**Background**

We build field machines to order for research stations and specialist vegetable growers. They work beds of several widths and crops of several heights, and today keep a tractor for each. They want one driverless, battery-electric field vehicle whose track and ride height change without tools. We expect to sell five a year, each to a single customer.

**Goals**

- Track, between tyre centres: 1.30 m or less to 1.75 m or more.
- Raised, 550 mm of clearance over a bed 600 mm wide.
- Carry an 800 kg implement, its centre of mass 610 mm behind the lower hitch points.
- 8 km/h on the level; climb a 10 % field slope with the implement on.
- Leave a row by driving straight sideways.
- Shift its own centre of mass at least 80 mm fore and aft, to put grip where the job needs it.
- Four hours' work at an average of 8 kW; recharge overnight, within nine hours, from a type 2 AC point.

**Constraints**

- Transport in a closed trailer: at most 1.85 m wide, 4.3 m long and 1.9 m high. Empty mass 2500 kg.
- Hitch to ISO 730 category 1: lower pins 22 mm, 683 mm between shoulders; top pin 19 mm, 460 mm higher; lowest pin height 200 mm, lift at least 610 mm.
- Main supply 350 V DC. Implements take up to 40 A of it, 24 V with CAN, and oil through ISO 7241-A 12.5 couplers.
- Emergency stop within reach on both sides, to ISO 13850.
- Rain, mud and dust, −10 to +40 °C. Fitters lean on the roof (1 kN).
- Selling price about €220,000, with at most €25,000 of special tooling for the whole machine.
- We saw, weld, machine, paint and assemble. Local suppliers cut, fold and spin sheet, cast, forge, cut gears, mould and form plastics and rubber, print parts and make circuit boards.

**Design reasoning**

**What the implement and the tyres do to the frame**

The implement sets most of the loads. With a wheelbase of 1820 mm and hooks 760 mm behind the rear axle, its mass acts 3190 mm behind the front axle. The rear axle gains 800 × 3190/1820 = 1400 kg and the front loses 600. My tally of the machine is 553 kg centre frame, 393 bridge, 726 side bodies, 687 legs and wheels, 438 battery and 79 hitch, about 2880 kg. I use that for every load, not the 2500 I was asked for. The worst rear tyre then carries an estimated 1192 kg. I buy 9.5-16 tyres, 825 mm high, rated 1200 kg at 10 km/h.

The second load case is a tyre pushed sideways. At a friction of 0.6, that rear tyre gives 0.6 × 1192 × 9.81 = 7.0 kN at the ground.

**Changing height without longer legs**

I could lengthen four legs, or leave the wheels alone and lift the middle. A leg hangs from its steering bearing about 0.98 m above the ground, so the skid bends it with 6.9 kN m. Another 400 mm of leg makes that 9.7 kN m, through a sliding joint that also steers. So the side bodies keep their height. The centre frame, with battery and hitch, rises 400 mm on four masts.

Each mast is a pair of 90 × 40 × 10 channels, with rollers on a carriage between them. The carriages belong to a bridge that joins the side bodies, and the frame hangs from it on four 50/30 cylinders. The implement puts 7.85 × 3870/1940 = 15.7 kN on the rear pair. Frame, battery and hitch weigh 1070 × 9.81 = 10.5 kN, and even if the rear pair took all of that, it would be 13.1 kN a cylinder. Each pulls 1257 mm² × 16 MPa = 20 kN, of which I count on 18. Screws would need four synchronised drives, and implements need oil anyway. At 30 mm/s the lift takes 9 L/min of the pump's 15.

**Changing track**

Each side body slides 400 mm on two beams. If left and right beams shared one 800 mm sleeve end to end, each would leave it entirely at full travel. I stack the sleeves, 1300 and 1420 mm above the floor, so every beam has the full 800 mm. At full width its nylon pads are still 294 mm apart.

The beams are 90 × 90 × 10 tube in S355. With the track wide, the load they pass to one side's wheels bends them by 11.1 kN × 0.64 m = 7.1 kN m at the sleeve's mouth. If both tyres of a side skid, 10.8 kN × 1.42 m adds 15.3. Were one beam to take it all, that is 22.4 kN m / 70,000 mm³ = 320 MPa against a yield of 355. A cylinder inside each beam pulls 23.5 kN, two a side, so oil could force the move on dry concrete. The structure shouldn't have to take it, and the track is changed while rolling.

**Steering and driving each wheel**

Sideways travel needs 90° at every wheel, and I allow ±100°. A leg welded as a closed box hangs from a sealed slewing ring above the tyre. Turning a standing tyre takes about 0.6 × 11.7 kN × √(0.236²/8 + 0.026²) m = 0.61 kN m. A 1 kW servo with an 80:1 gear, and a 20-tooth pinion on a 100-tooth ring, gives 1.0 kN m at 30°/s. At the ring gear's pitch radius of 150 mm that is 6.7 kN on a tooth. With module 3 and 27 mm of shared width, bending is 6670/(27 × 3 × 0.32) = 257 MPa, and 386 at the drive's peak of 1.5 kN m, too much for soft teeth, so the gear cutter delivers both gears induction-hardened, flanks and roots, to 50–55 HRC. They run in grease in a closed case.

The wheel drive is bought: 6 kW, 50:1, with a brake. Its hub sits inside the rim and its motor behind it. Four at 810 N m push 4 × 810/0.4125 = 7.9 kN. The slope needs 3.6 kN and soft ground, at 8 % of the weight, 2.9.

The rims are spun from 6 mm sheet. In a full side skid I estimate about 350 MPa beside the bolts of 4 mm discs, right at yield; 6 mm brings that down to 350 × (4/6)² = 156 MPa, for nearly 8 kg more a wheel. Round the snap-in valve the wall is milled to 4 mm, so that the valve still seats.

**Moving the balance**

Separate ballast sliding 600 mm would have to weigh 80 × 2880/(600 − 80) = 443 kg, on a machine already too heavy. The battery is there anyway. Seven 50 V, 125 Ah modules make 350 V and 44 kWh. The pack slides 600 mm on two rails, driven by a Tr32×6 screw. The left rail guides and the right one only carries, so the welded frame needs no machined seat.

**Hitch**

The hitch carriage runs in two more channels behind the rear masts. Lifting it with the implement takes 879 kg × 9.81 = 8.6 kN. One 50 mm cylinder, limited to 70 bar, gives 13.7 kN, of which I count on 12. A keel under each sill, 50 × 8 flat on a 5 mm web, stiffens the frame against the overhang. Electric bolts lock the lower pins in open hooks.

**What five a year allows**

The tooling limit rules out injection moulds for covers over a metre long. Most shaped covers are vacuum-formed ABS, 3 to 5 mm thick, on simple forms, which also keeps them light; the flat side panels are folded aluminium. Over the 50 K range ABS grows 4 mm a metre more than steel, so the cheeks, the roofs and the longer side tops are each held near one station, and slide in 16 or 19 mm holes more than 300 mm from it. The frames are sawn tube and laser-cut S355 plate, welded and painted. Rims are spun, small housings printed. Drives, cylinders, bearings, battery modules and most electronics are bought.

**Lines across moving joints**

The pack's cables run in an energy chain. Lines to the side bodies and the lifting frame hang in loops. Each wheel's cables pass down a tube of 34 mm bore through its steering joint. A stop button on each side acts through one safety relay on both battery contactors, the valves and the torque of all eight wheel and steering drives; the brakes then close.

**Order of building**

The welded centre frame gets the rails, screw and battery. The bridge is lowered into the masts, then the mast tops are closed, the hitch goes in and the beams slide into their sleeves. The side bodies, complete with legs, are bolted to the beams, and most of their covers go on last. The price is that the battery comes out only with the bridge off, and wear pads and track cylinders only with the side bodies off. I accept that as overhaul work.

**Check against the brief**

- Track: met, 1172 to 1972 mm.
- Clearance: met, about 630 mm under the raised frame, with 660 mm between the wheel drives on the narrowest track.
- Trailer: met on size, 1.64 m over the camera pods on the rear corners, 3.86 m long, 1.72 m to the beacon.
- Mass: missed, about 2880 kg against 2500. No cheap cure sheds 380 kg: would the buyer accept it?
- Implement: missed with the battery more than 67 mm back, otherwise to be tested. With the battery forward the worst rear tyre has only 8 kg in hand, and that on estimated masses. Fully back, the battery adds 438 × 600/1820/2 = 72 kg to each rear tyre, which is then over its rating; the limit is reached 600 × 8/72 = 67 mm back. This and the slope need tyres rated for 1192 + 72 = 1264 kg, plus 10 kg per 100 mm of the centre of mass's height, still to be worked out; larger ones cost push and room at the legs.
- Speed: met by calculation, 66 rpm or 10 km/h.
- Slope: enough push, 7.9 kN against 6.5, but missed with the nose uphill and the full implement on. The slope uses up the worst tyre's 8 kg as soon as the centre of mass is over 80 mm high. Backing up the slope relieves the rear tyres.
- Sideways: met only at full track. On the narrowest the controller holds steering to 20°, because leg and tyre would meet the frame. Before turning the wheels it must widen the track fully while rolling; do the buyer's rows leave room? At every ride height the side skirts stay about 330 mm above the ground and the wheel drives about 300: is whatever they must cross lower than that?
- Balance: met without an implement, 438 × 600/2880 = 91 mm.
- Energy: 80 % of 44 kWh lasts 4.4 h at 8 kW. The 6.6 kW charger needs 6.6 h plus losses. Both to be tested.
- Hitch: met with the frame lowered, pins 200 to 830 mm high. Raising the frame takes the whole range up with it, by as much as 400 mm. Can the buyer's implements for tall crops reach that much lower?
- Implement supplies: the 350 V outlet is planned for 50 A, beside 24 V with CAN and two couplers; to be tested under load.
- Emergency stop: within reach, 978 mm up on each side, but missed on colour. ISO 13850 asks for yellow behind the red knob; the guard is black in the model and must change.
- Stop circuit, sealing and temperature: to be tested. Lithium-ion cells mustn't be charged below 0 °C, so for nights at −10 °C the pack needs a heater, which isn't in the model yet.
- Roof: the rails under it take 1 kN at 49 MPa; the plastic between them is to be tested.
- Price and tooling: not costed. Formed covers, cut-and-welded frames and bought drives serve them.

One weak spot remains. There is no springing or pivot, so on rough ground one wheel can unload. With the implement on, a front wheel carries 648 kg; if it unloads fully, the rear tyre on its side takes 1192 + 648 = 1840 kg. Before release the machine needs a pivot or springing, or tyres and legs rated for that. The 156 MPa in the rim discs is an estimate, and needs a test before anyone changes track standing on concrete.

**Rear tyres too weak for the load**

The model below still has the 1200 kg tyres, and they hold up its release.

design.py (build123d, millimetres) builds the pieces and their assembly, and ends with product, the parts list, where each made piece names the folder of its shop programs. Part 1 of 6:

FILE: design.py
"""Autonomous field robot with variable track and height, four steered wheels and a sliding battery.

The nose points to -y and +x is the machine's left. Covers are drawn in the machine's coordinates, then laid on their tools."""
import math
from collections import defaultdict, namedtuple
from functools import cache

from build123d import *


SIDES = {1: "left", -1: "right"}
ENDS = {-1: "front", 1: "rear"}
PITCH = {3: 0.5, 4: 0.7, 5: 0.8, 6: 1, 8: 1.25, 10: 1.5, 12: 1.75, 14: 2, 16: 2, 24: 3}
CLEAR = {3: 3.4, 4: 4.5, 5: 5.5, 6: 6.6, 8: 9, 10: 11, 12: 13.5, 16: 17.5}

# ---- Ranges
LIFT, TRACK, SHIFT, HITCH, STEER, LATCH = 400, 400, 600, 630, 100, 40

# ---- Wheel; along its axis, outward from the steering axis
TYRE_D, TYRE_W, TYRE_AT, CARCASS_R, LUGS = 825, 236, 26, 385, 21
AXLE_Y, AXLE_Z, TRACK_X = 910, TYRE_D / 2, 560
BEAD_R, BEAD_W, BEAD_GRIP, RIM_T, DISC_AT = 202.5, 203, 1.5, 6, 32  # rim W8 x 16
WHEEL_BOLT_COUNT, WHEEL_CIRCLE, PILOT_D, WHEEL_BOLT = 8, 165.1, 117, (12, 30)  # wheel mount 8 on 6.5 inch
VALVE_AT, VALVE_D, VALVE_SEAT = 40, 11.3, (22, 4)  # hole for a TR413 valve, and the width and thickness of the wall milled round it
MOTOR_R, MOTOR_BACK, MOTOR_CIRCLE, MOTOR_PILOT, MOTOR_PLUG = 110, -175, 185, 140, 128
HUB_BEARINGS, HUB_RATIO = (-66, -35), 50  # taper rollers 32017, 85 x 130 x 29

# ---- Leg and steering; heights above the floor
LEG_TOP, LEG_T, LEG_HALF, LEG_RIB_T, LEG_COVER_Z, LEG_COVER_T, HEAD_T, HEAD_R = 891, 20, 114, 12, 575, 8, 25, 135
LEG_BACK, LEG_FRONT, LEG_LEAD = MOTOR_BACK - LEG_T, -115, (-140, 862)  # the leg is a closed box over the wheel motor
SPIGOT_D, SPIGOT_PLAY, SPIGOT_L, GEAR_HUB = 196, 0.1, 3, (248, 180, 12)  # spigots centre the slewing ring, gear, leg and motor
MODULE, RING_TEETH, PINION_TEETH, GEAR_W, BACKLASH = 3, 100, 20, 30, 0.15
GEAR_Z = LEG_TOP + HEAD_T + GEAR_HUB[2]
SLEW_Z, SLEW_H, SLEW_STEP, OUTER_CIRCLE, INNER_CIRCLE = GEAR_Z + GEAR_W, 45, 6, 225, 155
DECK_Z, DECK_T = SLEW_Z + SLEW_H - SPIGOT_L, 20  # the steering plate
PINION_AT, PINION_ANGLE, PINION_Z = MODULE * (RING_TEETH + PINION_TEETH) / 2, 75, GEAR_Z + 3
PINION_W, PINION_L, PINION_HUB, PINION_BORE, KEY_W, KEY_TOP, END_WASHER = 32, 45, 50, 30, 8, 18, (40, 3)  # key 8 x 7
SERVO_PILOT, SERVO_HOLES, ENCODER_HOLES, TETHER_T, GUSSET_Y, GUSSET_T = 80, 104, 52, 0.5, 95, 10
CABLE_TUBE, TUBE_SEAT, TUBE_FIT, ENCODER_SEAT_L = (45, 34, 164), 40, 0.04, 38  # its foot is so much over size, its top so much under
CASE_R, NIP_GUARD_R, CASE_T, CASE_RIM, CASE_LEAD, CASE_Z = 157, 42, 2, (8, 3), 3, GEAR_Z - 7  # the gears run in a closed case, in grease
CASE_CIRCLE, CASE_EARS, WIPER, WIPER_GRIP, NIPPLE_AT = 342, (52, 115, 245, 295), (280, 5), 1, (0, -147)
GREASE_BLOCK, UNION_L, GREASE_HOLE, GREASE_POINTS = (22, 46, 44), 18, 4, ((NIP_GUARD_R, 80, 960), (CASE_R, 104, 948), (CASE_R, 126, 934))  # wall, angle and height of each union
GREASE_BOWS = (((112, 262, 934),), ((130, 262, 928), (20, 292, 932)), ((150, 215, 940), (100, 296, 950), (-70, 280, 950)))  # corners of the three hoses
SHROUD_R, SHROUD_Y, SHROUD_ARC, SHROUD_TOP, SHROUD_WALL, SHROUD_SCREWS = 184, -14, (-94, 40), 1040, 4, ((109, -38), (109, 38))  # the pale housing of each rear head
COWL_R, COWL_Z, COWL_EDGE, COWL_BACK, COWL_SCREW_Z, COWL_SCREWS = 178, (850, LEG_TOP + HEAD_T), 36, -52, 902, (-90, 0, 90)  # its lower half turns with the leg
COWL_BOW = 0.2  # room for its curved wall, on each side, between a flat post and a flat head

# ---- Masts and bridge
MAST_X, MAST_Y, MAST_HALF = 355, {-1: -1590, 1: 350}, 123
MAST_FOOT, MAST_TOP, CHANNEL = 245, 1485, (90, 40, 10)  # calibrated mast section for rollers of 70
BAR, BAR_HOLES, FOOT_PLATE, FOOT_STRAP_H = (800, 80, 15), (-14, 14), (2 * MAST_HALF, 235, 10), 72
GUARD_BOLTS, GUARD_T, ROD_GUARD, ROD_GUARD_Y = (500, 610, 810), 6, (34, 260, 10), 85
SLEEVE, SLEEVE_L, SLEEVE_Z = (120, 120, 10, 15), 800, (1300, 1420)
BEAM, BEAM_TAIL, BEAM_NOSE, BEAM_BLOCK, BEAM_BOLTS = (90, 90, 10, 15), -396, 440, 25, 54
DOWEL, DOWEL_AT, DOWEL_PROUD, DOWEL_SLIP = (12, 40), (-32, 32), 18, 0.03  # two dowels take the twist between beam and post
PAD, PAD_T, PAD_LEAD, MOUTH_PAD, TAIL_PAD = (100, 80, 6), 4.7, 1, 348, -346  # pads of oil-filled nylon are faced to suit the measured tubes
PAD_PEG, PEG_L, PEG_FIT, PEG_LEAD = 25, 7, 0.08, 0.5
THIN_PAD_T = 3.5  # the front beam guides a side body lengthwise; the rear one floats between thinner pads
CARRIAGE_Z, CARRIAGE_T, ROLLER_Z, FLANGE_BOLTS, FLANGE_T = (1080, 1480), 20, (1125, 1415), (140, 70), 20
ROLLER_D, ROLLER_STUD = {"Roller": 69.3, "Floating roller": 64.8}, (16, 19)  # the left masts guide the bridge sideways, the right ones let it float
PIN_D, LIFT_PINS, PIN_GRIP = 25, (280, 1210), 110
BRIDGE_TUBE, BRIDGE_X, BRIDGE_DECK, BRIDGE_DECK_Z = (60, 80, 4, 6), 230, (-1420, 280), 1345
SHELF_T, SIDE_SHELF_T, POD_PLATE_T = 6, 8, 4

# ---- Centre frame
SILL, SILL_X, SILL_Z, SILL_Y = (60, 100, 6, 9), 270, 350, (MAST_Y[-1] - MAST_HALF, 1398)
SILL_TOP = SILL_Z + SILL[1] / 2
CROSS, CROSS_L, CROSS_Y = (60, 40, 3, 5), 600, (-1050, -300, 780, 1340)
KEEL, KEEL_Y, KEEL_WEB_T, KEEL_TAPER, KEEL_PLAY = (50, 8), (-900, 1100), 5, 100, 2  # a tee under each sill takes the implement's moment
LASHING_T, LASHING_HOLES = 8, ((52, 262), (-52, 270))
STAY, STAY_X, STAY_FOOT, STAY_HEAD = (40, 40, 3, 5), 280, 1330, 1445
ROOF_RAIL, ROOF_RAIL_X, ROOF_RAIL_MITRE, RAIL_SCREW, RAIL_OVERHANG = (40, 60, 3, 5), 280, 55, 10, 15
ROOF_SCREWS = (-1600, -1120, -980, 200, 1280)

# ---- Battery and its slide
GUIDE_Y, GUIDE_SCREWS, BLOCK_Y, BLOCK_L, BLOCK_H, BLOCK_HOLES = (-1307, 257), range(-1275, 226, 60), (-1250, -400), 84, 40, 35  # profile rail 25, holes at 60
BLOCK_FLOAT = {"Guide block": 0.05, "Floating block": 1}  # dry-running plain blocks: the left rail guides, the right only carries
SLED_Z, SLED_T, SLED_Y, SLED_HALF, MOUNT_X, MOUNT_Y, MOUNT_H = SILL_TOP + BLOCK_H, 10, (-1465, -120), 295, 266, (-1180, -470), 30
BUFFER_Z, STOP_SCREWS, SLED_WINDOW = 30.5, (26, 44), (-1422, -193)
BUMP_BAR, BUMP_BLOCK, BUMP_BOLTS, BUMP_EDGE = (160, 32, 6), (110, 20, 15), (-40, 0, 40), 9  # two bars beside each rubber mount meet before it is crushed
BED_Z, BED_T, BED_Y, LEAD_Z, LEAD_PITCH = 300, 8, (-330, 830), 350, 6  # Tr32x6
NUT_Y, NUT_BLOCK, NUT_D, NUT_CIRCLE, NUT_BOLTS, NUT_FLANGE, NUT_FLOAT = -155, (80, 50, 125), 50, 70, 48, (70, 12), 2
SUPPORT_Y, SUPPORT_HOLES, SHIFT_MOTOR_Y, SHIFT_FEET = (-240, 530), 70, 640, (110, 100)
PACK_Y, PACK_HALF, PACK_Z, PACK_T, PACK_LIP, END_T, PRESSURE_T = (-1400, -200), 225, (395, 787), 3, 26, 6, 8
LID_PITCH, LID_INSET, LID_T, PACK_RIM_T, GASKET_T, GASKET_GAP = 160, 11, 2, 8, 3, 2  # the foam is squeezed by a third
CELLS, CELL, POLE_X, POLE_H, TIE_RODS, BUS_BAR = 7, (430, 140, 350), 150, 10, (370, 250), (20, 6)
PACK_ANGLE = (70, 70, 6, 1100)
SOCKET_AT, SOCKET_HOLES, VENT_AT, LIFTING_HOLES = (-165, 150), 64, (150, 140), (22, 1000)
FLOOR_BAR, STACK_BOLTS, CELL_STRIP, LID_LINER_T = (420, 40, 15), (300, 26), (960, 60, 8), 1  # the modules squeeze the rubber strips by an eighth
CHAIN_D, CHAIN_R, CHAIN_Y, CHAIN_END, CHAIN_SCREWS = 32, 100, (-60, 550), (54, 50, 36, 2), (-38, -14)  # where the energy chain leaves the pack and the frame
CHAIN_ROOM, PACK_CORE, PACK_LEAD = 38, 10, 9  # two single cores, with a lead for earth and signals between them
CHAIN_TRAY_X, CHAIN_TRAY_Y, CHAIN_TRAY_T, CHAIN_TRAY_BOLTS = (-245, -10), (410, 490, 860), 4, (520, 830)

# ---- Hitch, category 1 (ISO 730): lower pins 22, top pin 19, span 683 over the pins' shoulders, mast 460, lowest height 200
HITCH_X, HITCH_Y, HITCH_ROLLERS = 310, SILL_Y[1] + BAR[2], (330, 780)
HITCH_TUBE, HITCH_TUBE_Y, HITCH_TUBE_Z, HITCH_PLATE_X = (80, 80, 6, 9), 1570, (285, 1090), 256.5  # the side rollers are set to take up the play
FOOT_EAR, FOOT_EAR_RUN = (100, 85), 80  # width, rise and run of the slopes of the foot bar's ears
UPPER_TUBE_L = 550  # it passes between the plugs in the outlets
HOOK_SPAN, HOOK_PLAY, HOOK_Y, HOOK_Z, HOOK_MAST, HOOK_T, HORN_H, HOOK_PINS = 683, 3, 1670, 200, 460, 30, 45, (22, 19)
HOOK_X, LATCH_D, LATCH_SCREWS = (HOOK_SPAN + HOOK_PLAY + HOOK_T) / 2, 16, (-26, 26)
HITCH_PINS, LUG_REACH, LUG_T = (285, 1090), 58.5, 10
OUTLET_PLATE, OUTLET_LAP, OUTLET_Z, OUTLETS, COUPLER_THREAD = (90, 200, 12), 30, 1200, (35, -55), 22  # a socket above an oil coupler, beside each channel

# ---- Side frame
SPAR, SPAR_X, SPAR_Y = (80, 140, 5, 8), 480, (-1860, 1380)
SPAR_IN, SPAR_OUT, SPAR_Z = SPAR_X - SPAR[0] / 2, SPAR_X + SPAR[0] / 2, DECK_Z + DECK_T
SPAR_TOP = SPAR_Z + SPAR[1]
POST_W, POST_TOP, POST_T, POST_GUSSET, POST_GUSSET_T, POST_BACK_T = 150, 1470, 20, 62, 15, 10  # a closed box as wide as the spar
BULKHEAD_T, PLUG_WELD, PLUG_WELD_Z = 25, 20, (-36, 0, 36)  # a bulkhead keeps the spar square under each post
RIB_Y, FRAME_RIB_T, LINER_T, WALL_T = (-1380, -560, 263, 1200), 6, 3, 2
SHELF_OUT, SPAR_HOLE_Y, GROMMET_HOLE, LOOM_Z = 715, -150, 25, 1300
LOOM_HOLES = [SPAR_HOLE_Y + 35 * (k - 2.5) for k in range(6)]
COOLER_AT, COOLER_FEET, COOLER_FOOT_T, COOLER_H = (610, -1625, 1054), (40, 400), 6, 205
COOLANT_TANK, FILLER_Y, FILLER_CAP = (48, 100, 80), 136, (36, 14)  # the filler stands above the highest hose, clear of the post's screws

# ---- Skin of the side body: x and y of each corner in plan, heights of the under and lower creases, lean below the latter
SKIN, GAP = 3, 4
COVER_HOLE, SHOULDER_D, COVER_THREAD, RIVET_NUT = 10, 8, 8, (9, 14)
# ABS grows 4 a metre more than steel in 50 K. A long cover is held at its anchor's y; further off it slides, in wide holes under raised heads
ANCHORS, ANCHOR_REACH = {"Cheek": -1900, "Middle top": -1160, "Long top": -17, "Front roof": -1120, "Rear roof": 200}, 300
SLIDING_HOLE, SLIDING_GAP = {SKIN: 16, 4: 19, NUT_FLANGE[1]: SHOULDER_D + 2 * NUT_FLOAT}, 0.3  # by the thickness under the head
CORNER_R, CREASE_R, UNDER_CREASE_R, WIDE = 160, 12, 30, 750
PLAN = ((100, -2058.6), (690, -1869), (WIDE, -870), (WIDE, 435), (690, 1400), (100, 1545))
CREASE = ((-1869, 1345), (-870, 1415), (435, 1462), (1400, 1474))
LOW_CREASE = ((-1950, 895), (-1869, 895), (-1400, 1066), (-870, 1120), (435, 1229), (1400, 1320), (1550, 1320))
UNDER_CREASE = ((-1950, 845), (-1869, 845), (-1400, 965), (-870, 1025), (435, 1035), (1550, 1035))
LEAN, REAR_LEAN, UNDER_LEAN, SHOULDER = 20, 3, 40, 145
TOP_LINE = {-1: ((-1780, 1472), (-630, 1560)), 1: ((-614, 1526), (565, 1562))}
STRIP_TOP, STRIP_H, TIP_X, INNER_X = 58, 37, 466, 445  # the light strip, below the crease
SEAMS = {"fork": -1700, "pod": -1346, "cheek": -870, "step": -625, "flank": 435, "tail": 950}
NOTCHES, NOTCH_CHIN, NOTCH_TOP = {-1: (-1268, 76, 62), 1: (498, 52, 0)}, 26, 22  # where the camera pods sit: y on the crease, half the width, run to the rear at the top
POD_SEAT, POD_SOLE, POD_HEEL, POD_BRACKET, POD_LEAD = -NOTCH_CHIN, 10, 40, (60, 6), -40  # from the crease
POD_SCREWS, POD_SCREW_IN = {-1: (-50, 68), 1: (-40, 40)}, -26
SENSOR_AT, SENSOR_BOX, SENSOR_SCREWS, SENSOR_LEAD = (634, -1712), (196, 92, 136), ((-40, 16), (-40, 52), (60, 16), (60, 52)), (-74, 36, 14)
STAND, STAND_Y, STAND_GAP, STAND_PLATE_T = (40, 40, 3, 5), {-1: -1700, 1: 520}, 5, 6  # lidar and antenna stand on the spar, clear of the covers
STAND_NOTCH = {-1: (572, -1725, -1650), 1: (578, 495, 545)}  # how far out it runs, from and to y; the covers slide off outward
LEDGE, LEDGE_Y, LEDGE_SCREW_X = (40, 5), {-1: (-1785, -632), 1: (-620, 1320)}, 466  # carries the inner edges of the top covers
STRAP_T, SEAM_SCREWS, SEAM_SCREW_Z, REAR_FOLD = 5, (910, 990), 1150, REAR_LEAN + 0.03  # folded so far, the rear panel lies flush with the corner
# The dark backs of the recesses in the arches' edges: corners (y, z) on the leaning face
RECESSES = {"Panel recess": ((-722, 1049), (-722, 1086), (-866, 1074), (-866, 1035)), "Cheek recess": ((-876, 1034), (-876, 1074), (-1048, 1056), (-1048, 1014)),
            "Seam strap": ((1215, 1050), (1160, 1102), (1020, 1102), (1005, 1165), (895, 1165), (880, 1102), (835, 1102), (765, 1050))}
ARCH_X, ARCH_SCREWS, ARCH_WALL = 733, (-790, -930), (-470, 330, 640)  # the liner's face; y, inner edge and foot of the wall behind the front wheel
ARCH_PLAN, ARCH_RIB = ((696, -380), (ARCH_X, -760), (ARCH_X, -1092), (480, -1257)), ((724, -580, 1044), (745, -760, 985), (745, -1010, 903))
FLOOR_Z, FLOOR_KNEE, FLOOR_RAMP, FLOOR_SCREWS = 853, -1450, 29, ((496, -1810), (496, -1650), (496, -1490))  # the underside of the cheek
TAIL_POD_AT, TAIL_POD_SCREWS, MAST_LAMP_AT = (1055, 1345), ((-25, -25), (25, -25)), (560, STAND_Y[1])

# ---- Between the wheels
POD_BACK, POD_FACE, PILLAR_FACE, POD_WALL, SKIRT_WALL = SPAR_OUT + POD_PLATE_T, 715, 745, 4, 4
SKIRT = ((480, 736), (-408, 736), (-315, 339), (350, 339))
SKIRT_FIELD, SKIRT_GROOVES, GROOVE_STEP = ((255, 708), (180, 482), (-188, 482), (-246, 708)), 5, (42, 28, 29)
FLUTE_FLOOR, FLUTE_DEPTH, FLUTE_FLANK, FLUTE_R, FLUTE_EDGE = 5, 7, 40, 20, 7  # between the skirt's ribs
SKIRT_RIB = ((670, -409, 722), (-353, 440), 16)
POD = ((422, 1128), (-360, 1030), (-360, 768), (324, 768), (422, 900))
PILLAR = ((-330, 1036), (-378, 1108), (-528, 1046), (-432, 760), (-236, 760))
TUB_LUG, TUB_SCREW_X = (40, 14, 8), 552  # steel lugs on the wall take the tubs' screws
STOP_AT, STOP_HOLE, PLUG_D, PLUG_AT = (78, 978), 22.5, 25, ((702, 621), (712, 452))
KEY_AT = (-40, 978)  # on the left pod
AUX_AT, POD_HOLES = (20, 560), ((SPAR_HOLE_Y, 900), (SPAR_HOLE_Y, 680))

# ---- Nose, hood and roof
NOSE_X, NOSE_Y, NOSE_DRAFT, NOSE_WALL, NOSE_PLATE_T = 285, -1990, 3, 5, 8
UPPER_NOSE_Z, LOWER_NOSE_TOP, LOWER_NOSE_FRONT, LOWER_NOSE_BACK = (860, 1296), 854, -2105, -1731
NOSE_FACETS, NOSE_CORNER_Y, NOSE_SHOULDER = ((70, -2107), (205, -2090)), -2035, ((-1927, 10), (470, -1905))
NOSE_RIBS, RIB_W, RIB_H, RIB_FLANK, RIB_EDGE, RIB_ROOT = [46 * k for k in range(-4, 5)], 40, 13, 30, 10, 2.5
RIB_KNEE, RIB_BOW, FLAP_RIB_END = 1080, 4600, 82  # below the knee the ribs curve in on that radius
HATCH, HATCH_Z, HATCH_GAP, PANEL_Y = (408, 124), 750, 3, -2083
HATCH_BAR, HATCH_BAR_Y, HATCH_SCREWS = (50, 5), -2056, ((-110, -10), (110, -10))  # the hatch is screwed on from behind
BADGE_Z, BADGE_D, FLAP, FLAP_GAP = 1172, 104, (-207, -69, 876, 1108), 3
HINGE_L, HINGE_AXIS, FLAP_SCREWS, HINGE_SCREWS, LEAF_T = 96, (105, -9), (78, 94), (40, -27), 6  # from the middle of the flap's face
NOSE_SHELVES, SHELF_SCREWS = (1088, 1275), (-46, 46)
UPPER_NOSE_SCREWS, LOWER_NOSE_SCREWS = ((-1998, 1275), (-1965, 890)), ((-2035, 795), (-1925, 367))
FIN_X, FIN_T, POST_D, FIN_POSTS = 402, 30, 20, ((-1790, 744), (-1790, 1250))
HOOD_Z, HOOD_BACK, HOOD_R, HOOD_WALL, HOOD_STAY_X, HOOD_SCREWS = 1300, -1732, 90, 4, 120, (-1788, -1752)
ROOF_RIM, ROOF_TOP, ROOF_WALL, ROOF_SEAM, SPINE_TOP, ROOF_BLEND = 1500, 1549, 4, -1050, 1705, 26

# ---- Boxes: length, width, height; screws stand 10 inside the corners of the foot
BOXES = {"Traction inverter": (230, 160, 90), "Steering drive": (170, 90, 60), "Computer": (240, 180, 80), "Converter": (260, 150, 70),
         "Distribution unit": (380, 220, 130), "Charger": (380, 220, 100), "Battery manager": (200, 110, 40),
         "Contactor": (90, 50, 70), "Fuse": (130, 40, 40), "Standby battery": (220, 170, 150), "Junction box": (130, 80, 20),
         "Lift divider": (200, 80, 90), "Track divider": (140, 80, 60), "Safety relay": (140, 90, 40), "Ethernet switch": (170, 64, 40)}
PLUG_H, PLUG_COUNT = 14, {"Traction inverter": 4, "Charger": 4, "Converter": 4, "Computer": 6}
SPAR_BOX = ("Ethernet switch", SPAR_X, -660)
SIDE_BOXES = (("Traction inverter", 625, -425), ("Traction inverter", 625, 128), ("Steering drive", 495, -425), ("Steering drive", 495, 128),
              ("Junction box", 486, -260), ("Junction box", 486, -40))
BRIDGE_BOXES = (("Computer", 112, -1280), ("Lift divider", -185, -370), ("Track divider", -185, -150), ("Track divider", 185, -150), ("Safety relay", 185, -350))
CROSSWISE_BOXES = (("Converter", 0, 132), ("Junction box", -140, -1112), ("Junction box", 140, -1112))  # on the bridge
TRAY_BOXES, TRAY_Y = (("Distribution unit", -120, 1080), ("Charger", 120, 1080)), (880, 1290)
TRAY_EARTH, NOSE_EARTH = (0, 905), (-200, -1975)
BAY_BOXES = (("Battery manager", 0, -40), ("Contactor", -70, 95), ("Contactor", 70, 95), ("Fuse", 0, 150))
NODE, NODE_SCREWS, NODE_ROOM, NODE_WELL, NODE_LEDGE, NODE_FLOOR, NODE_R = (200, 126, 45), (184, 110), (170, 110), (126, 100), 12, 5, 9
BOARD, BOARD_R, BOARD_HOLES, GLANDS, GLAND_Z, NODE_LID_T = (150, 90, 2), 3, (140, 80), [27 * (k - 2.5) for k in range(6)], 30, 5
SEAL_PATH, SEAL_GROOVE, SEAL_CORD = (177, 117, 12.5), (2.5, 1.5), 2  # the cord is squeezed by a quarter
HEADER_Y, HEADERS = -37, {"J1": -56, "J9": -44, "J2": -33, "J4": -23, "J5": -6, "J7": 11, "J8": 29, "J6": 47}  # first pin of each
OUTPUTS, OUTPUT_PITCH, OUTPUT_Y, HEADER_H = 12, 10, 36, 9
SIDE_NODE_AT, BRIDGE_NODE_AT = (640, SPAR_HOLE_Y), (-130, -1280)
MANIFOLD, MANIFOLD_Y, STATIONS, MANIFOLD_BOLTS = (300, 80, 78), -1020, (-90, -30, 30, 90), (276, 64)
VALVE_HOLES = ((-15.5, -20.25), (15.5, -20.25), (-16.25, 20.25), (16.25, 20.25))  # mounting face ISO 4401-03
VALVE_PORTS = {"P": (10.4, 1.25), "T": (-10.4, 1.25), "A": (0, -7.55), "B": (0, 9.95)}  # ISO 4401-03
GALLERY_Y, GALLERY_Z, WORK_Z = 15, 25, 58
PORT_CORE, PORT_THREAD, WORK_DEPTH, SPOT_FACE = 14.5, 12, 16, (25, 1)  # ports ISO 9974 M16x1.5
VALVE_H, RELIEF_H = 42, 40  # the relief valve lies under the last valve, which is the hitch's
TANK_Y, TANK_FEET, PUMP_Y, PUMP_FEET = -680, (340, 340), -120, (220, 200)


# ======================================================================= helpers

def at(origin, z=(0, 0, 1), x=None):
    return Plane(origin, x_dir=x, z_dir=z).location


def sided(side, place, own="y"):
    """A place of the left side, or its mirror image on the right; the piece is symmetric, or mirrored, along its own axis of that name."""
    if side > 0:
        return place
    plane = Plane(place)
    origin, x, z = (Vector(-v.X, v.Y, v.Z) for v in (plane.origin, plane.x_dir, plane.z_dir))
    return at(origin, -z if own == "z" else z, -x if own == "x" else x)


def sin(a):
    return math.sin(math.radians(a))


def cos(a):
    return math.cos(math.radians(a))


def tan(a):
    return math.tan(math.radians(a))


def along(rows, y):
    """The height at y of a line that runs through rows of (y, height)."""
    (a, low), (b, high) = next(((p, q) for p, q in zip(rows, rows[1:]) if y <= q[0]), rows[-2:])
    return low + (high - low) * (y - a) / (b - a)


def circle_of(diameter, count, start=0):
    return [(diameter / 2 * cos(start + 360 * k / count), diameter / 2 * sin(start + 360 * k / count)) for k in range(count)]


def corners_of(length, width, x=0, y=0):
    return [(x + i * length / 2, y + j * width / 2) for i in (-1, 1) for j in (-1, 1)]


def outline(*points, mode=Mode.ADD):
    """In a sketch: a polygon of (x, y) or (x, y, corner radius)."""
    face = Face(Wire.make_polygon([p[:2] for p in points]))
    for x, y, radius in (p for p in points if len(p) > 2 and p[2]):
        face = face.fillet_2d(radius, [face.vertices().sort_by_distance((x, y, 0))[0]])
    add(face, mode=mode)


def pierce(diameter, points):
    """In a sketch: round holes."""
    with Locations(*points):
        Circle(diameter / 2, mode=Mode.SUBTRACT)


def half_section(*points):
    """The section of a round piece: (radius, z) or (radius, z, corner radius)."""
    with BuildSketch(Plane.XZ) as section:
        outline(*points)
    return section.sketch


def rod(diameter, low, high, place=Location(), mode=Mode.ADD):
    """In a part: a cylinder along the z of a place."""
    add(place * Pos(0, 0, low) * Solid.make_cylinder(diameter / 2, high - low), mode=mode)


def bore(diameter, low, high, places=(Location(),)):
    add([place * Pos(0, 0, low) * Solid.make_cylinder(diameter / 2, high - low) for place in places], mode=Mode.SUBTRACT)


def tap(size, depth, places):
    """In a part: blind threads below the places, drilled three pitches deeper."""
    bore(size, -depth, 1, places)
    bore(round(size - PITCH[size] + 0.001, 1), -depth - 3 * PITCH[size], 0, places)


def block(low, high):
    return Solid.make_box(*(b - a for a, b in zip(low, high)), Plane(low))


def on_face(points, z=0, place=Location()):
    return [place * Pos(x, y, z) for x, y in points]


def under_face(points, z=0, place=Location()):
    return [place * Pos(x, y, z) * Rot(180, 0, 0) for x, y in points]


def box_section(width, height, wall, radius):
    with BuildSketch() as section:
        RectangleRounded(width, height, radius)
        RectangleRounded(width - 2 * wall, height - 2 * wall, radius - wall, mode=Mode.SUBTRACT)
    return section.sketch


def gear_outline(teeth):
    """Involute teeth of 20 degrees, the first on +x."""
    pitch_r = MODULE * teeth / 2
    base, root, tip = pitch_r * cos(20), pitch_r - 1.25 * MODULE, pitch_r + MODULE
    involute = lambda r: math.degrees(math.sqrt(r * r / base ** 2 - 1) - math.acos(base / r))
    half = lambda r: 90 / teeth - math.degrees(BACKLASH / 2 / pitch_r) + involute(pitch_r) - involute(max(r, base))
    spot = lambda r, a: Vector(r * cos(a), r * sin(a))
    start, edges = max(base, root), []
    radii = [start + (tip - start) * (k / 5) ** 1.5 for k in range(6)]
    for middle in (360 * k / teeth for k in range(teeth)):
        for way in (-1, 1):
            edges.append(Edge.make_spline([spot(r, middle + way * half(r)) for r in radii]))
            if start > root:
                edges.append(Edge.make_line(spot(root, middle + way * half(root)), spot(start, middle + way * half(root))))
        edges.append(Edge.make_three_point_arc(*(spot(tip, middle + k * half(tip)) for k in (-1, 0, 1))))
        edges.append(Edge.make_three_point_arc(*(spot(root, middle + a) for a in (half(root), 180 / teeth, 360 / teeth - half(root)))))
    return Face(Wire(edges))


Bend = namedtuple("Bend", "start end angle radius")  # the flange lies left of start to end; a positive angle folds it up


def k_factor(radius, thickness):
    return 0.38 if radius <= thickness else 0.43 if radius <= 3 * thickness else 0.5


def allowance(angle, radius, thickness):
    return math.radians(abs(angle)) * (radius + k_factor(radius, thickness) * thickness)


def folded(blank, thickness, bends):
    """The blank, lying about z = 0, folded along its bends, the outermost first."""
    sheet = Solid.extrude(Pos(0, 0, -thickness / 2) * blank.face(), (0, 0, thickness))
    for bend in bends:
        way = (Vector(bend.end) - Vector(bend.start)).normalized()
        out, width = Vector(0, 0, 1).cross(way), allowance(bend.angle, bend.radius, thickness)
        root = Plane(Vector(bend.start) - out * width / 2, z_dir=out)
        hinge = Axis(root.origin + Vector(0, 0, math.copysign(thickness / 2 + bend.radius, bend.angle)), way if bend.angle > 0 else -way)
        base = sheet.split(root, Keep.BOTTOM)
        flange = sheet.split(root.offset(width), Keep.TOP).translate(-out * width).rotate(hinge, abs(bend.angle))
        zone = [Solid.revolve(face, abs(bend.angle), hinge) for face in base.faces() if face.geom_type == GeomType.PLANE and root.contains(face.center())]
        sheet = base.fuse(*zone, flange, tol=1e-4).solid()
    return sheet


def blunt(corners, radius, wall=0):
    """The convex body through the corners with all edges rounded; with a wall, the room inside it."""
    hull = ConvexPolyhedron(corners, align=None, mode=Mode.PRIVATE).solid()
    core = hull
    for face in hull.faces():
        core = core.split(Plane(face.center() - face.normal_at() * radius, z_dir=face.normal_at()), Keep.BOTTOM)
    return core.solid().offset_3d([], radius - wall)


def both(corners):
    return [(side * x, y, z) for x, y, z in corners for side in SIDES]


def laid(part, plane):
    """A shell as it lies on its forming tool, which it leaves along the plane's z."""
    with BuildPart() as lying:
        add(plane.to_local_coords(part))
    return lying.part


def other_hand(part, about=Plane.YZ):
    with BuildPart() as mirrored:
        add(part)
        mirror(about=about, mode=Mode.REPLACE)
    return mirrored.part


# ======================================================================= standard parts

SOCKET_HEAD = {3: (5.5, 2.5), 4: (7, 3), 5: (8.5, 4), 6: (10, 5), 8: (13, 6), 10: (16, 8), 12: (18, 10), 16: (24, 14)}  # head, key
BUTTON_HEAD = {4: (7.6, 2.5), 8: (14, 5)}
HEX_HEAD = {6: 4, 10: 6.4, 12: 7.5}
NUT = {6: (10, 5.2), 8: (13, 6.8), 10: (16, 8.4), 12: (18, 10.8), 16: (24, 14.8)}  # across flats, height


def hexagon(flats):
    return Face(Wire.make_polygon(circle_of(flats / cos(30), 6)))


@cache
def make_cap_screw(size, length):  # ISO 4762
    head, key = SOCKET_HEAD[size]
    with BuildPart() as screw:
        revolve(half_section((0, -length), (size / 2 - 0.4, -length), (size / 2, 0.4 - length), (size / 2, 0), (head / 2, 0), (head / 2, 0.9 * size), (head / 2 - 0.1 * size, size), (0, size)), Axis.Z)
        extrude(Pos(0, 0, size) * hexagon(key), -0.55 * size, mode=Mode.SUBTRACT)
    return screw.part


@cache
def make_cover_screw(shoulder, head=14):
    """Its shoulder seats on the steel, so that the head only keeps the cover."""
    tip = -shoulder - COVER_THREAD
    with BuildPart() as screw:
        revolve(half_section((0, tip), (2.4, tip), (3, tip + 0.6), (3, -shoulder), (SHOULDER_D / 2, -shoulder), (SHOULDER_D / 2, 0), (head / 2, 0), (head / 2, 1), (5, 1.4), (2.8, 3.3), (0, 3.3)), Axis.Z)
        extrude(Pos(0, 0, 3.3) * hexagon(4), -2.1, mode=Mode.SUBTRACT)
    return screw.part


def make_sliding_screw(thickness):
    return make_cover_screw(thickness + SLIDING_GAP, SLIDING_HOLE[thickness] + 7)


def make_button_screw(size, length):  # ISO 7380
    head, key = BUTTON_HEAD[size]
    with BuildPart() as screw:
        revolve(half_section((0, -length), (size / 2 - 0.4, -length), (size / 2, 0.4 - length), (size / 2, 0), (head / 2, 0), (head / 2, 0.1 * size), (0.4 * head, 0.35 * size), (0.22 * head, 0.55 * size), (0, 0.55 * size)), Axis.Z)
        extrude(Pos(0, 0, 0.55 * size) * hexagon(key), -0.33 * size, mode=Mode.SUBTRACT)
    return screw.part


def make_ring(outside, inside, low, high):
    with BuildPart() as ring:
        rod(outside, low, high)
        bore(inside, low, high)
    return ring.part


def make_rivet_nut():
    return make_ring(RIVET_NUT[0] + 0.04, 6, -RIVET_NUT[1], 0)


def make_dome_nut():  # DIN 1587 M10
    with BuildPart() as nut:
        extrude(hexagon(16), 8)
        revolve(half_section((0, 8), (7.6, 8), (7.6, 20, 7.5), (0, 20)), Axis.Z)
        bore(10, 0, 12)
    return nut.part


@cache
def make_hex_bolt(size, length):  # ISO 4017
    with BuildPart() as bolt:
        extrude(hexagon(NUT[size][0]), HEX_HEAD[size])
        rod(size, -length, 0)
    return bolt.part


def make_dowel():  # ISO 8734, m6
    radius, length = DOWEL[0] / 2 + 0.008, DOWEL[1]
    with BuildPart() as dowel:
        revolve(half_section((0, 0), (radius - 0.5, 0), (radius, 1.6), (radius, length - 1.6), (radius - 0.5, length), (0, length)), Axis.Z)
    return dowel.part


@cache
def make_tapping_screw(length):  # 4.8, pan head
    with BuildPart() as screw:
        revolve(half_section((0, -length), (0.5, -length), (2.4, 3.8 - length), (2.4, 0), (4.55, 0), (4.55, 2.3), (3, 4), (0, 4)), Axis.Z)
    return screw.part


@cache
def make_nut(size, collar=0):  # ISO 4032; with a collar ISO 7040
    flats, height = NUT[size]
    with BuildPart() as nut:
        extrude(hexagon(flats), height)
        if collar:
            rod(flats - 2, height, height + collar)
        bore(size, 0, height + collar)
    return nut.part


def make_set_screw(size, length):  # ISO 4026
    with BuildPart() as screw:
        revolve(half_section((0, -length), (0.425 * size, -length), (size / 2, 0.075 * size - length), (size / 2, 0), (0, 0)), Axis.Z)
        extrude(hexagon(size / 2), -0.49 * size, mode=Mode.SUBTRACT)
    return screw.part


def make_gland():  # M16 x 1.5
    with BuildPart() as gland:
        extrude(hexagon(19), 3.5)
        revolve(half_section((0, -8), (8, -8), (8, 0), (7.6, 0), (7.6, 5.5), (10.6, 5.5), (10.6, 19), (7, 25), (0, 25)), Axis.Z)
        bore(10, -8, 25)
    return gland.part


# ======================================================================= skin of the side body

def zone(k):
    """The outer face between two corners of the plan: x runs rearward, y is the height, z points out."""
    a, b = Vector(PLAN[k]), Vector(PLAN[k + 1])
    way = (b - a).normalized()
    return Plane(b if k < 2 else a, x_dir=way, z_dir=way.cross(Vector(0, 0, 1)))


NOSE_ZONE, FRONT_ZONE, MID_ZONE, REAR_ZONE, TAIL_ZONE = (zone(k) for k in range(5))
FRONT_TURN = NOSE_ZONE.x_dir.get_angle(FRONT_ZONE.x_dir)


def side_zone(y):
    return FRONT_ZONE if y < SEAMS["cheek"] else MID_ZONE if y < SEAMS["flank"] else REAR_ZONE


def side_x(y):
    return along([(y, x) for x, y in PLAN[1:5]], y)


def crease(y):
    return along(CREASE, y)


def strip_top(y):
    return crease(y) - STRIP_TOP


def strip_low(y):
    return strip_top(y) - STRIP_H


def top_plane(end):
    (a, low), (b, high) = TOP_LINE[end]
    return Plane((0, a, low), x_dir=(1, 0, 0), z_dir=(0, low - high, b - a))


def on_top(end, x, y):
    return Plane((x, y, along(TOP_LINE[end], y)), x_dir=(1, 0, 0), z_dir=top_plane(end).z_dir).location


def on_band(y, z):
    """A place on the upright band of the side, with z pointing out."""
    return at((side_x(y), y, z), side_zone(y).z_dir, side_zone(y).x_dir)


def on_end(plane, x, z):
    """The same on the front or the rear face."""
    return at(plane.origin + plane.x_dir * ((x - plane.origin.X) / plane.x_dir.X) + Vector(0, 0, z), plane.z_dir, plane.x_dir)


def on_lean(y, z):
    """A place on the leaning face under the band."""
    fold, plane = along(LOW_CREASE, y), side_zone(y)
    lean = {FRONT_ZONE: LEAN + 0.1, MID_ZONE: LEAN, REAR_ZONE: REAR_FOLD}[plane]
    start, ahead = (on_band(v, along(LOW_CREASE, v)).position for v in (y, y + 1))
    return at(start, plane.z_dir, ahead - start) * Rot(lean, 0, 0) * Rot(0, 0, -(ahead - start).get_angle(plane.x_dir)) * Pos(0, (z - fold) / cos(lean))


def on_notch(end):
    """The middle of a notch, on the crease: x runs along it, y up and z out."""
    y = NOTCHES[end][0]
    start, ahead = (on_band(v, crease(v)).position for v in (y, y + 1))
    return at(start, side_zone(y).z_dir, ahead - start)


def notch_line(end, gap=0):
    """The middle line of a notch, from its chin over the facet to the top."""
    y, _, skew = NOTCHES[end]
    rise = round(along(TOP_LINE[end], y) - crease(y))
    return [(0, -NOTCH_CHIN - gap, 0), (0, 0, 0), (skew, rise, -rise), (skew, rise, -rise - NOTCH_TOP - gap)]


def round_corner(end, share, below):
    """A point of the front or rear corner, a share of the way from the side to the end, so far below the crease."""
    side, face, corner = (FRONT_ZONE, NOSE_ZONE, PLAN[1]) if end < 0 else (REAR_ZONE, TAIL_ZONE, PLAN[4])
    turn = side.z_dir.get_angle(face.z_dir)
    centre = Vector(corner) - (side.z_dir + face.z_dir).normalized() * (CORNER_R / cos(turn / 2))
    spot = centre + side.z_dir.rotate(Axis.Z, end * turn * share) * CORNER_R
    return spot.X, spot.Y, crease(spot.Y) - below


def skin_rings(wall):
    """Six rings of corners (x, y, z, radius), from the underside to the shoulder."""
    plan = [*PLAN[:2], (side_x(LOW_CREASE[2][0]), LOW_CREASE[2][0]), *PLAN[2:]]
    normals = [(Vector(b) - Vector(a)).normalized().cross(Vector(0, 0, 1)) for a, b in zip(plan, plan[1:])]
    mitred = lambda a, b: (wall * cos((a + b) / 2) / cos((b - a) / 2), -wall * sin((a + b) / 2) / cos((b - a) / 2))
    columns = []
    for k, (x, y) in enumerate(plan):
        before, after = normals[max(k - 1, 0)], normals[min(k, len(normals) - 1)]
        inward = -(before + after) / (1 + before.dot(after))
        lean, low, under = LEAN if y < 0 else REAR_LEAN, along(LOW_CREASE, max(y, LOW_CREASE[0][0])), along(UNDER_CREASE, max(y, UNDER_CREASE[0][0]))
        tuck, (a, b), (c, d) = (low - under) * tan(lean), mitred(-UNDER_LEAN, -lean), mitred(-lean, 0)
        shoulder = SHOULDER + wall / cos(45)
        rows = ((tuck + (under - 800) * tan(UNDER_LEAN) + wall / cos(UNDER_LEAN), 800), (tuck + a, under + b), (c, low + d),
                (wall, crease(y + inward.Y * wall) - wall * tan(22.5)), (shoulder, crease(y + inward.Y * shoulder) + SHOULDER), (shoulder, 1800))
        columns.append([(x + inward.X * inset, y + inward.Y * inset, z, max(CORNER_R - inset, 10) * ((x, y) in (PLAN[1], PLAN[4]))) for inset, z in rows])
    return list(zip(*columns))


def ring_wire(ring):
    """A closed ring whose corners are true arcs in plan."""
    edges, marks = [], []
    for k, (*corner, radius) in enumerate(ring):
        corner = Vector(corner)
        ways = [Vector(ring[j % len(ring)][:3]) - corner for j in (k - 1, k + 1)]
        level = [Vector(way.X, way.Y) for way in ways]
        half = level[0].get_angle(level[1]) / 2
        ends = [corner + way * (radius / tan(half) / run.length) for way, run in zip(ways, level)]
        marks.append((ends, radius and Edge.make_bezier(ends[0], corner, ends[1], weights=[1, sin(half), 1])))
    for (ends, arc), (following, _) in zip(marks, marks[1:] + marks[:1]):
        edges += [arc] * bool(arc) + [Edge.make_line(ends[1], following[0])]
    return Wire(edges)


@cache
def side_body(end, wall=0):
    """The left side body under its front or its lower rear top; with a wall, the room inside."""
    return Solid.make_loft([ring_wire(ring) for ring in skin_rings(wall)], ruled=True).split(top_plane(end).offset(-wall), Keep.BOTTOM)


# A formed cover: which top it lies under, the way it leaves its tool (turned forward, raised), its edge and windows on the skin, its holes, and its body if it has its own
Cover = namedtuple("Cover", "end pull edge windows holes body", defaults=[None])
TRIM_R = 7  # inside corners of routed edges


def pull_plane(cover):
    turned, raised = cover.pull
    return Plane((0, 0, 0), x_dir=(sin(turned), cos(turned), 0), z_dir=(cos(turned) * cos(raised), -sin(turned) * cos(raised), sin(raised)))


def cover_body(cover, wall=0):
    """The side body with the creases rounded that the cover is drawn over: the two upper ones, or the lowest."""
    if cover.body:
        return cover.body(wall)
    body, top, rings = side_body(cover.end, wall), top_plane(cover.end).offset(-wall), skin_rings(wall)
    ring, radius = (ring_wire(rings[3]), CREASE_R) if cover.pull[1] else (ring_wire(rings[1]), UNDER_CREASE_R)
    creased = lambda p: p.X > 290 and (ring.distance_to(p) < 0.01 or cover.pull[1] and abs(top.to_local_coords(p).Z) < 0.01)
    return body.fillet(radius - wall, [edge for edge in body.edges() if creased(edge @ 0.5)])


def trim_sketch(cover):
    """The cover as seen along its pull."""
    plane = pull_plane(cover)
    with BuildSketch() as trim:
        for loop, mode in ((cover.edge, Mode.ADD), *((window, Mode.SUBTRACT) for window in cover.windows)):
            flat = [Vector(tuple(plane.to_local_coords(Vector(p)))[:2]) for p in loop]
            turns = [(b - a).normalized().cross((c - b).normalized()).Z for a, b, c in zip(flat[-1:] + flat, flat, flat[1:] + flat[:1])]
            sense = sum(a.cross(b).Z for a, b in zip(flat, flat[1:] + flat[:1])) * (1 if mode == Mode.ADD else -1)
            outline(*((p.X, p.Y, TRIM_R if turn * sense < 0 else 4 * (abs(turn) > 0.5)) for p, turn in zip(flat, turns)), mode=mode)
    return trim.sketch


def formed_cover(cover):
    plane = pull_plane(cover)
    nearest = min(plane.to_local_coords(Vector(p)).Z for p in cover.edge) - 30
    with BuildPart() as part:
        add(cover_body(cover))
        extrude(plane.offset(nearest) * trim_sketch(cover), 900, dir=plane.z_dir, mode=Mode.INTERSECT)
        add(cover_body(cover, SKIN), mode=Mode.SUBTRACT)
        add(max(part.solids(), key=lambda solid: solid.center().dot(plane.z_dir)), mode=Mode.REPLACE)
        for diameter, place in cover.holes:
            bore(diameter, -2 * SKIN, SKIN, [place])
    return laid(part.part, plane)


def band(y, z):
    return side_x(y), y, z


def leaning(y, z):
    return tuple(on_lean(y, z).position)


def red_edge(end, y, skew=0):
    """A seam across a red cover, from the light strip to the inner edge."""
    top = along(TOP_LINE[end], y + skew)
    return [band(y, strip_top(y) + GAP + SKIN), band(y, crease(y)), (side_x(y + skew) - top + crease(y + skew), y + skew, top), (INNER_X, y + skew, top)]


def notched_edge(end, y):
    """The same, round a camera pod."""
    _, half, skew = NOTCHES[end]
    foot, _, _, inner = red_edge(end, y, skew)
    front, rear = ([tuple((on_notch(end) * Pos(x + reach, up, out)).position) for x, up, out in notch_line(end, GAP)] for reach in (-half, half + GAP))
    return [foot, band(y, crease(y) - NOTCH_CHIN - GAP), *rear, (front[-1][0], *inner[1:]), inner]


def stand_notch(end):
    """Corners of the notch in a cover's inner edge, from the front rearward."""
    reach, front, rear = STAND_NOTCH[end]
    return [(x, y, along(TOP_LINE[end], y)) for x, y in ((INNER_X, front), (reach, front), (reach, rear), (INNER_X, rear))]


def red_cover(end, front, rear, holes, kinks=(), notch=(), first=red_edge):
    edge = [*first(end, front + GAP / 2), *notch, *red_edge(end, rear - GAP / 2)[::-1], *(red_edge(end, y)[0] for y in kinks)]
    return Cover(end, (0, 45), edge, (), holes)


def corner_cap(end, seam, holes, notch=()):
    """The top cover that runs round a corner."""
    face, below = NOSE_ZONE if end < 0 else TAIL_ZONE, STRIP_TOP - GAP - SKIN
    x, y, _ = on_end(face, TIP_X, 0).position
    inner = y - end * (along(TOP_LINE[end], y) - crease(y) + 5)
    edge = [*red_edge(end, seam + end * (GAP / 2 + 1), NOTCHES[end][2])[::-1], *(round_corner(end, k / 5, below) for k in range(6)),
            (x, y, crease(y) - below), (x, y, crease(y)), (INNER_X, inner, along(TOP_LINE[end], inner)), *notch]
    return Cover(end, (-20 * end, 45), edge, (), holes)


def slides(cover, place):
    return cover in ANCHORS and abs(place.position.Y - ANCHORS[cover]) > ANCHOR_REACH


def screwed(name):
    return [(SLIDING_HOLE[SKIN] if slides(name, place) else COVER_HOLE, place) for place in all_screws(name)]


def red_screws(*stations):
    return [on_band(y, crease(y) - 26) for y in stations]


def pod_holes(place, screws, lead):
    return [(5.5, place * Pos(*p)) for p in screws] + [(16, place * Pos(*lead))]


COVER_SCREWS = {
    "Cheek": [on_band(-909, 1282), on_band(-905, 1147), on_end(NOSE_ZONE, 496, 918), on_end(NOSE_ZONE, 490, 1172)],
    "Side panel": [on_band(-832, 1284), on_band(-832, 1152), *(on_band(-255 + 152 * k, 1220 + 11 * k) for k in range(4))],
    "Rear panel": [on_band(480, 1300), on_band(910, 1310)],
    "Rear corner": [on_band(982, 1310), on_band(1140, 1325)],
    "Front top": red_screws(-1690, -1410), "Middle top": red_screws(-1160, -655), "Long top": red_screws(-595, -17, 400),
    "Tail top": red_screws(660, 915), "Rear cap": red_screws(985, 1260)}
LEDGE_SCREWS = {-1: {"Front top": (-1760, -1410), "Middle top": (-1250, -1000, -660)}, 1: {"Long top": (-590, -17, 400), "Tail top": (462, 915), "Rear cap": (985, 1260)}}
STRAP_PLACE = on_lean(SEAMS["tail"], SEAM_SCREW_Z)
STRAP_SCREWS = {name: [STRAP_PLACE * Pos(y - SEAMS["tail"], 0)] for name, y in zip(("Rear panel", "Rear corner"), SEAM_SCREWS)}
POST_SCREWS = {"Arch liner": [at((ARCH_X, y, DECK_Z + DECK_T / 2), (1, 0, 0)) for y in ARCH_SCREWS]}


def all_screws(name):
    """A cover's screws into the liners, the ledges and the strap behind the tail seam, or into posts."""
    return POST_SCREWS.get(name) or COVER_SCREWS[name] + [on_top(end, LEDGE_SCREW_X, y) for end in ENDS for y in LEDGE_SCREWS[end].get(name, ())] + STRAP_SCREWS.get(name, [])


def arch_body(wall=0):
    """The wall that runs from the pillar in over the front tyre, with its diagonal rib."""
    plan = (*ARCH_PLAN, (300, ARCH_PLAN[-1][1]), (300, ARCH_PLAN[0][1]))
    crest = [(x, y, z + way * 7) for x, y, z in ARCH_RIB for way in (-1, 1)]
    foot = [(x - 30, y + run, z + run / 3 + way * 36) for (x, y, z), run in zip(ARCH_RIB, (45, 0, -45)) for way in (-1, 1)]
    return (blunt([(x, y, z) for x, y in plan for z in (780, 1150)], 14, wall) + blunt(crest + foot, 7, wall)).solid()


def on_arch(y, z):
    return along([(y, x) for x, y in ARCH_PLAN[::-1]], y), y, z


SENSOR_PLACE, LAMP_PLACE = (on_top(end, *spot) * Pos(0, 0, STAND_GAP + STAND_PLATE_T) for end, spot in zip(ENDS, (SENSOR_AT, MAST_LAMP_AT)))
TAIL_POD_PLACE = on_band(*TAIL_POD_AT)
TIP_Y = on_end(NOSE_ZONE, TIP_X, 0).position.Y

COVERS = {
    "Cheek": Cover(-1, (13, 0), [
        band(-873, strip_low(-873) - GAP), (671, -1840, 1248), (617, -1890, 1190), (535, -1919, 1190), (608, -1894, 1244), (TIP_X, TIP_Y, strip_low(TIP_Y) - GAP),
        (TIP_X, TIP_Y, 895), (478, -1918, 848), (640, -1850, 848), (640, -1690, 846), (594, FLOOR_KNEE, 849), (668, -1230, 972), leaning(-1035, 1005), leaning(-980, 1044), leaning(-873, 1056), band(-873, 1120)],
        [[band(-1436, 1250), band(-1436, 1085), (654, -1862, 932), (563, -1910, 922), (557, -1912, 1170), (625, -1884, 1170), (680, -1826, 1228)]], screwed("Cheek")),
    "Front top": corner_cap(-1, SEAMS["pod"], screwed("Front top"), stand_notch(-1)),
    "Middle top": red_cover(-1, SEAMS["pod"], SEAMS["step"], screwed("Middle top"), [SEAMS["cheek"]], first=notched_edge),
    "Long top": red_cover(1, SEAMS["step"], SEAMS["flank"], screwed("Long top")),
    "Tail top": red_cover(1, SEAMS["flank"], SEAMS["tail"], screwed("Tail top"), notch=stand_notch(1), first=notched_edge),
    "Rear cap": corner_cap(1, SEAMS["tail"], screwed("Rear cap")),
    "Rear corner": Cover(1, (-30, 0), [band(954, strip_top(954)), tuple(on_end(TAIL_ZONE, TIP_X, strip_top(1450)).position), tuple(on_end(TAIL_ZONE, TIP_X, 1320).position),
                                       (TIP_X, 1443, 1101), (676, 1330, 1101), leaning(1240, 1048), leaning(1200, 1048), leaning(1137, 1086), leaning(954, 1086), band(954, along(LOW_CREASE, 954))], (),
                         screwed("Rear corner") + pod_holes(TAIL_POD_PLACE, TAIL_POD_SCREWS, (0, 20)), lambda wall: side_body(1, wall)),
    "Arch liner": Cover(-1, (10, 0), [on_arch(*p) for p in ((-548, 1058), (-1076, 1010), (-1080, 956), (-1118, 912), (-1170, 906), (-1170, 874), (-1092, 876), (-1000, 876), (-548, 1026))],
                        (), screwed("Arch liner"), arch_body)}


@cache
def make_cover(name, side=1):
    return formed_cover(COVERS[name]) if side > 0 else other_hand(make_cover(name, 1))


def in_zone(plane, y, z):
    """Where a point of the side lies on the flat of its zone."""
    return (y - plane.origin.Y) / plane.x_dir.Y, z


def holes_in(plane, names):
    spots = [plane.to_local_coords(place.position) for name in names for place in COVER_SCREWS[name]]
    return [(p.X, p.Y) for p in spots if abs(p.Z) < 0.01]


# A folded panel: its zone, its ends, the lean of its flange and the flange's lower edge (y, z) from the rear forward
PANELS = {"Side panel": (MID_ZONE, (SEAMS["cheek"] + 2, SEAMS["flank"] - 2), LEAN, ((433, 1166), (-318, 1054), (-372, 1136, 6), (-552, 1064, 20), (-735, 1046), (-757, 1066, 6), (-868, 1056))),
          "Rear panel": (REAR_ZONE, (SEAMS["flank"] + 3, SEAMS["tail"] - 2), REAR_FOLD, ((948, 1086), (860, 1086, 20), (790, 1046), (330, 1046, 8), (330, 1116, 8), (420, 1156), (438, 1156)))}
WING_Y, WING_TURN = 429, 14  # ahead of that line the rear panel turns in toward the pod


def panel_blank(name):
    plane, (front, rear), lean, lower = PANELS[name]
    fold = lambda y: along(LOW_CREASE, y)
    with BuildSketch() as blank:
        outline(in_zone(plane, front, strip_low(front) - GAP), in_zone(plane, rear, strip_low(rear) - GAP),
                *((*in_zone(plane, y, fold(y) - (fold(y) - z) / cos(lean)), *(radius or [2])) for y, z, *radius in lower))
        pierce(COVER_HOLE, holes_in(plane, [name]))
        if name in STRAP_SCREWS:
            pierce(COVER_HOLE, [in_zone(plane, SEAM_SCREWS[0], fold(rear) - (fold(rear) - SEAM_SCREW_Z) / cos(lean))])
    wing = [Bend(in_zone(plane, WING_Y, lower[3][1] - 1), in_zone(plane, WING_Y, lower[-1][1] + 1), -WING_TURN, SKIN)] * (name == "Rear panel")
    return blank.sketch, SKIN, [*wing, Bend(in_zone(plane, rear, fold(rear)), in_zone(plane, front, fold(front)), -lean, SKIN)]


@cache
def make_panel(name, side=1):
    with BuildPart() as panel:
        add(folded(*panel_blank(name)))
    return panel.part if side > 0 else other_hand(panel.part, Plane.XY)


LED_STRIP = (12, 2.5)  # it lies behind the front lens, in a slot of the liner
LIGHT_BARS = {"LED strip": (SEAMS["fork"], SEAMS["cheek"] - 40), "Middle light bar": (SEAMS["cheek"] + 2, SEAMS["flank"] - 2), "Rear light bar": (SEAMS["flank"] + 2, SEAMS["tail"] - 2)}


def light_bar_ends(name):
    return [on_band(y, strip_top(y) - STRIP_H / 2).position for y in LIGHT_BARS[name]]


def make_light_bar(name):
    front, rear = light_bar_ends(name)
    with BuildPart() as bar:
        Box((rear - front).length, *(LED_STRIP if name == "LED strip" else (STRIP_H, SKIN)))
    return bar.part


CORNER_REACH = CORNER_R * tan(FRONT_TURN / 2)
CORNER_START = CORNER_REACH - (Vector(PLAN[2]) - Vector(PLAN[1])).length  # on the flat of the front zone
FORK = ((-105, 1287, 3), (-211, 1196, 2), (-159, 1196, 2), (-92, 1251.5, 3))  # round the corner from its start, height, radius
FORK_BREAK = ((-162, 1249, 2), (-118, 1286, 2))  # the slanted end of the lens that runs on


LENS_R = CORNER_R - SKIN
LENS_ARC = allowance(FRONT_TURN, LENS_R, SKIN)


def fork_blank():
    stations = (SEAMS["fork"], SEAMS["cheek"] - 2)
    with BuildSketch() as blank:
        outline(*((CORNER_START + u, z, corner) for u, z, corner in FORK), *(in_zone(FRONT_ZONE, y, strip_low(y)) for y in stations), *(in_zone(FRONT_ZONE, y, strip_top(y)) for y in stations[::-1]))
    return blank.sketch, SKIN, [Bend((CORNER_START - LENS_ARC / 2, FORK[1][1]), (CORNER_START - LENS_ARC / 2, strip_top(stations[0])), -FRONT_TURN, LENS_R)]


def nose_light_blank():
    """Its x runs inward from the end of the corner, and its y down."""
    tip = -CORNER_REACH - NOSE_ZONE.to_local_coords(on_end(NOSE_ZONE, TIP_X, 0).position).X
    with BuildSketch() as blank:
        outline((tip, -strip_top(TIP_Y), 2), (tip, -strip_low(TIP_Y), 2), *((-LENS_ARC - u, -z, corner) for u, z, corner in FORK_BREAK))
    arc = -blank.sketch.bounding_box().min.X
    return blank.sketch, SKIN, [Bend((-arc / 2, -FORK_BREAK[1][1] - 2), (-arc / 2, 2 - FORK_BREAK[0][1]), -FRONT_TURN * arc / LENS_ARC, LENS_R)]


def round_the_corner(start, radius, run, height):
    """A place on a sheet that is bent round the front corner from x = start on, that far along it."""
    turn = min(max(math.degrees(run / radius), 0), FRONT_TURN)
    return Pos(start, height, -radius) * Rot(0, -turn, 0) * Pos(math.radians(turn) * radius - run, 0, radius)


def bent_lens(blank, start, side):
    """A lens, bent round the front corner from that x on."""
    middle, box = CORNER_R - SKIN / 2, blank.bounding_box()
    bent = lambda point, height: (round_the_corner(start, middle, start - point.X, point.Y) * Pos(0, 0, height)).position
    rims = [Wire([Edge.make_spline([bent(edge @ (k / 12), height) for k in range(13)]) for edge in blank.wire().order_edges()]) for height in (-SKIN, SKIN)]
    bend = Bend((start - LENS_ARC / 2, box.min.Y), (start - LENS_ARC / 2, box.max.Y), -FRONT_TURN, LENS_R)
    strip = folded(Pos(box.center()) * Face.make_rect(box.size.X + 2 * LENS_ARC, box.size.Y + 40), SKIN, [bend])
    with BuildPart() as light:
        add(min(strip.split(Shell.make_loft(rims, ruled=True), Keep.ALL), key=lambda solid: solid.volume))
    return light.part if side > 0 else other_hand(light.part, Plane.XY)


def make_fork_light(side=1):
    """The front length of the light strip, which turns down at the corner."""
    return bent_lens(fork_blank()[0], CORNER_START, side)


def make_nose_light(side=1):
    return bent_lens(nose_light_blank()[0], 0, side)


# ---- The steel liners behind the band carry all side covers

def liner_outline(plane, stations):
    outline(*(in_zone(plane, y, along(LOW_CREASE, y) + 8) for y in stations), *(in_zone(plane, y, crease(y) - 8) for y in (stations[-1], stations[0])))


def liner_window(plane, front, rear):
    outline(*((*in_zone(plane, y, z), 12) for y, z in ((front, along(LOW_CREASE, front) + 62), (rear, along(LOW_CREASE, rear) + 62), (rear, strip_low(rear) - 12), (front, strip_low(front) - 12))), mode=Mode.SUBTRACT)


def pod_notch(plane, end):
    y, half, _ = NOTCHES[end]
    with Locations(in_zone(plane, y, crease(y))):
        RectangleRounded(2 * (half + GAP), 2 * NOTCH_CHIN + 2, 3, rotation=Plane(on_notch(end)).x_dir.get_angle(plane.x_dir), mode=Mode.SUBTRACT)


def lamp_lead(name):
    y = LIGHT_BARS[name][1] - 120
    return y, strip_top(y) - STRIP_H / 2


def key_holes(plane, end):
    """A driver reaches the beams' bolts through these."""
    spots = [(y, z) for level in SLEEVE_Z for y, z in corners_of(BEAM_BOLTS, BEAM_BOLTS, MAST_Y[end], level) + [(MAST_Y[end], level)]]
    pierce(24, [in_zone(plane, y, z) for y, z in spots if z < crease(y) - 26])
    for y, z in (spot for spot in spots if -26 <= spot[1] - crease(spot[0]) < 4):
        with Locations(in_zone(plane, y, z + 20)):
            SlotCenterToCenter(40, 24, rotation=90, mode=Mode.SUBTRACT)


CORNER_LAMP = (-165, strip_top(TIP_Y) - STRIP_H / 2 + 2)  # on the front face


def make_corner_lamp():
    with BuildPart() as lamp:
        Box(92, 28, 10, align=(Align.CENTER, Align.CENTER, Align.MAX))
    return lamp.part


LINER_R, MESH_T, MESH_HOLE, MESH_PITCH, MESH_LAP = CORNER_R - SKIN - LINER_T, 1, 8, 11, 12
CORNER_HOLE = 6  # the rolled corner has wider webs
GRILLE_Z, GRILLE_REAR, GRILLE_TIP = (958, 1232), (-1436, 1085, 1250), 28  # the window: heights round the corner, its rear edge, its run past the corner


def grille_corners(arc, grown=0):
    (low, high), (y, foot, head), tip = GRILLE_Z, GRILLE_REAR, CORNER_START - arc - GRILLE_TIP - grown
    rear = in_zone(FRONT_ZONE, y, 0)[0] + grown
    return [(tip, low - grown, 4), (CORNER_START + 4, low - grown), (rear, foot - grown, 4), (rear, head + grown, 4), (CORNER_START + 4, high + grown), (tip, high + grown, 4)]
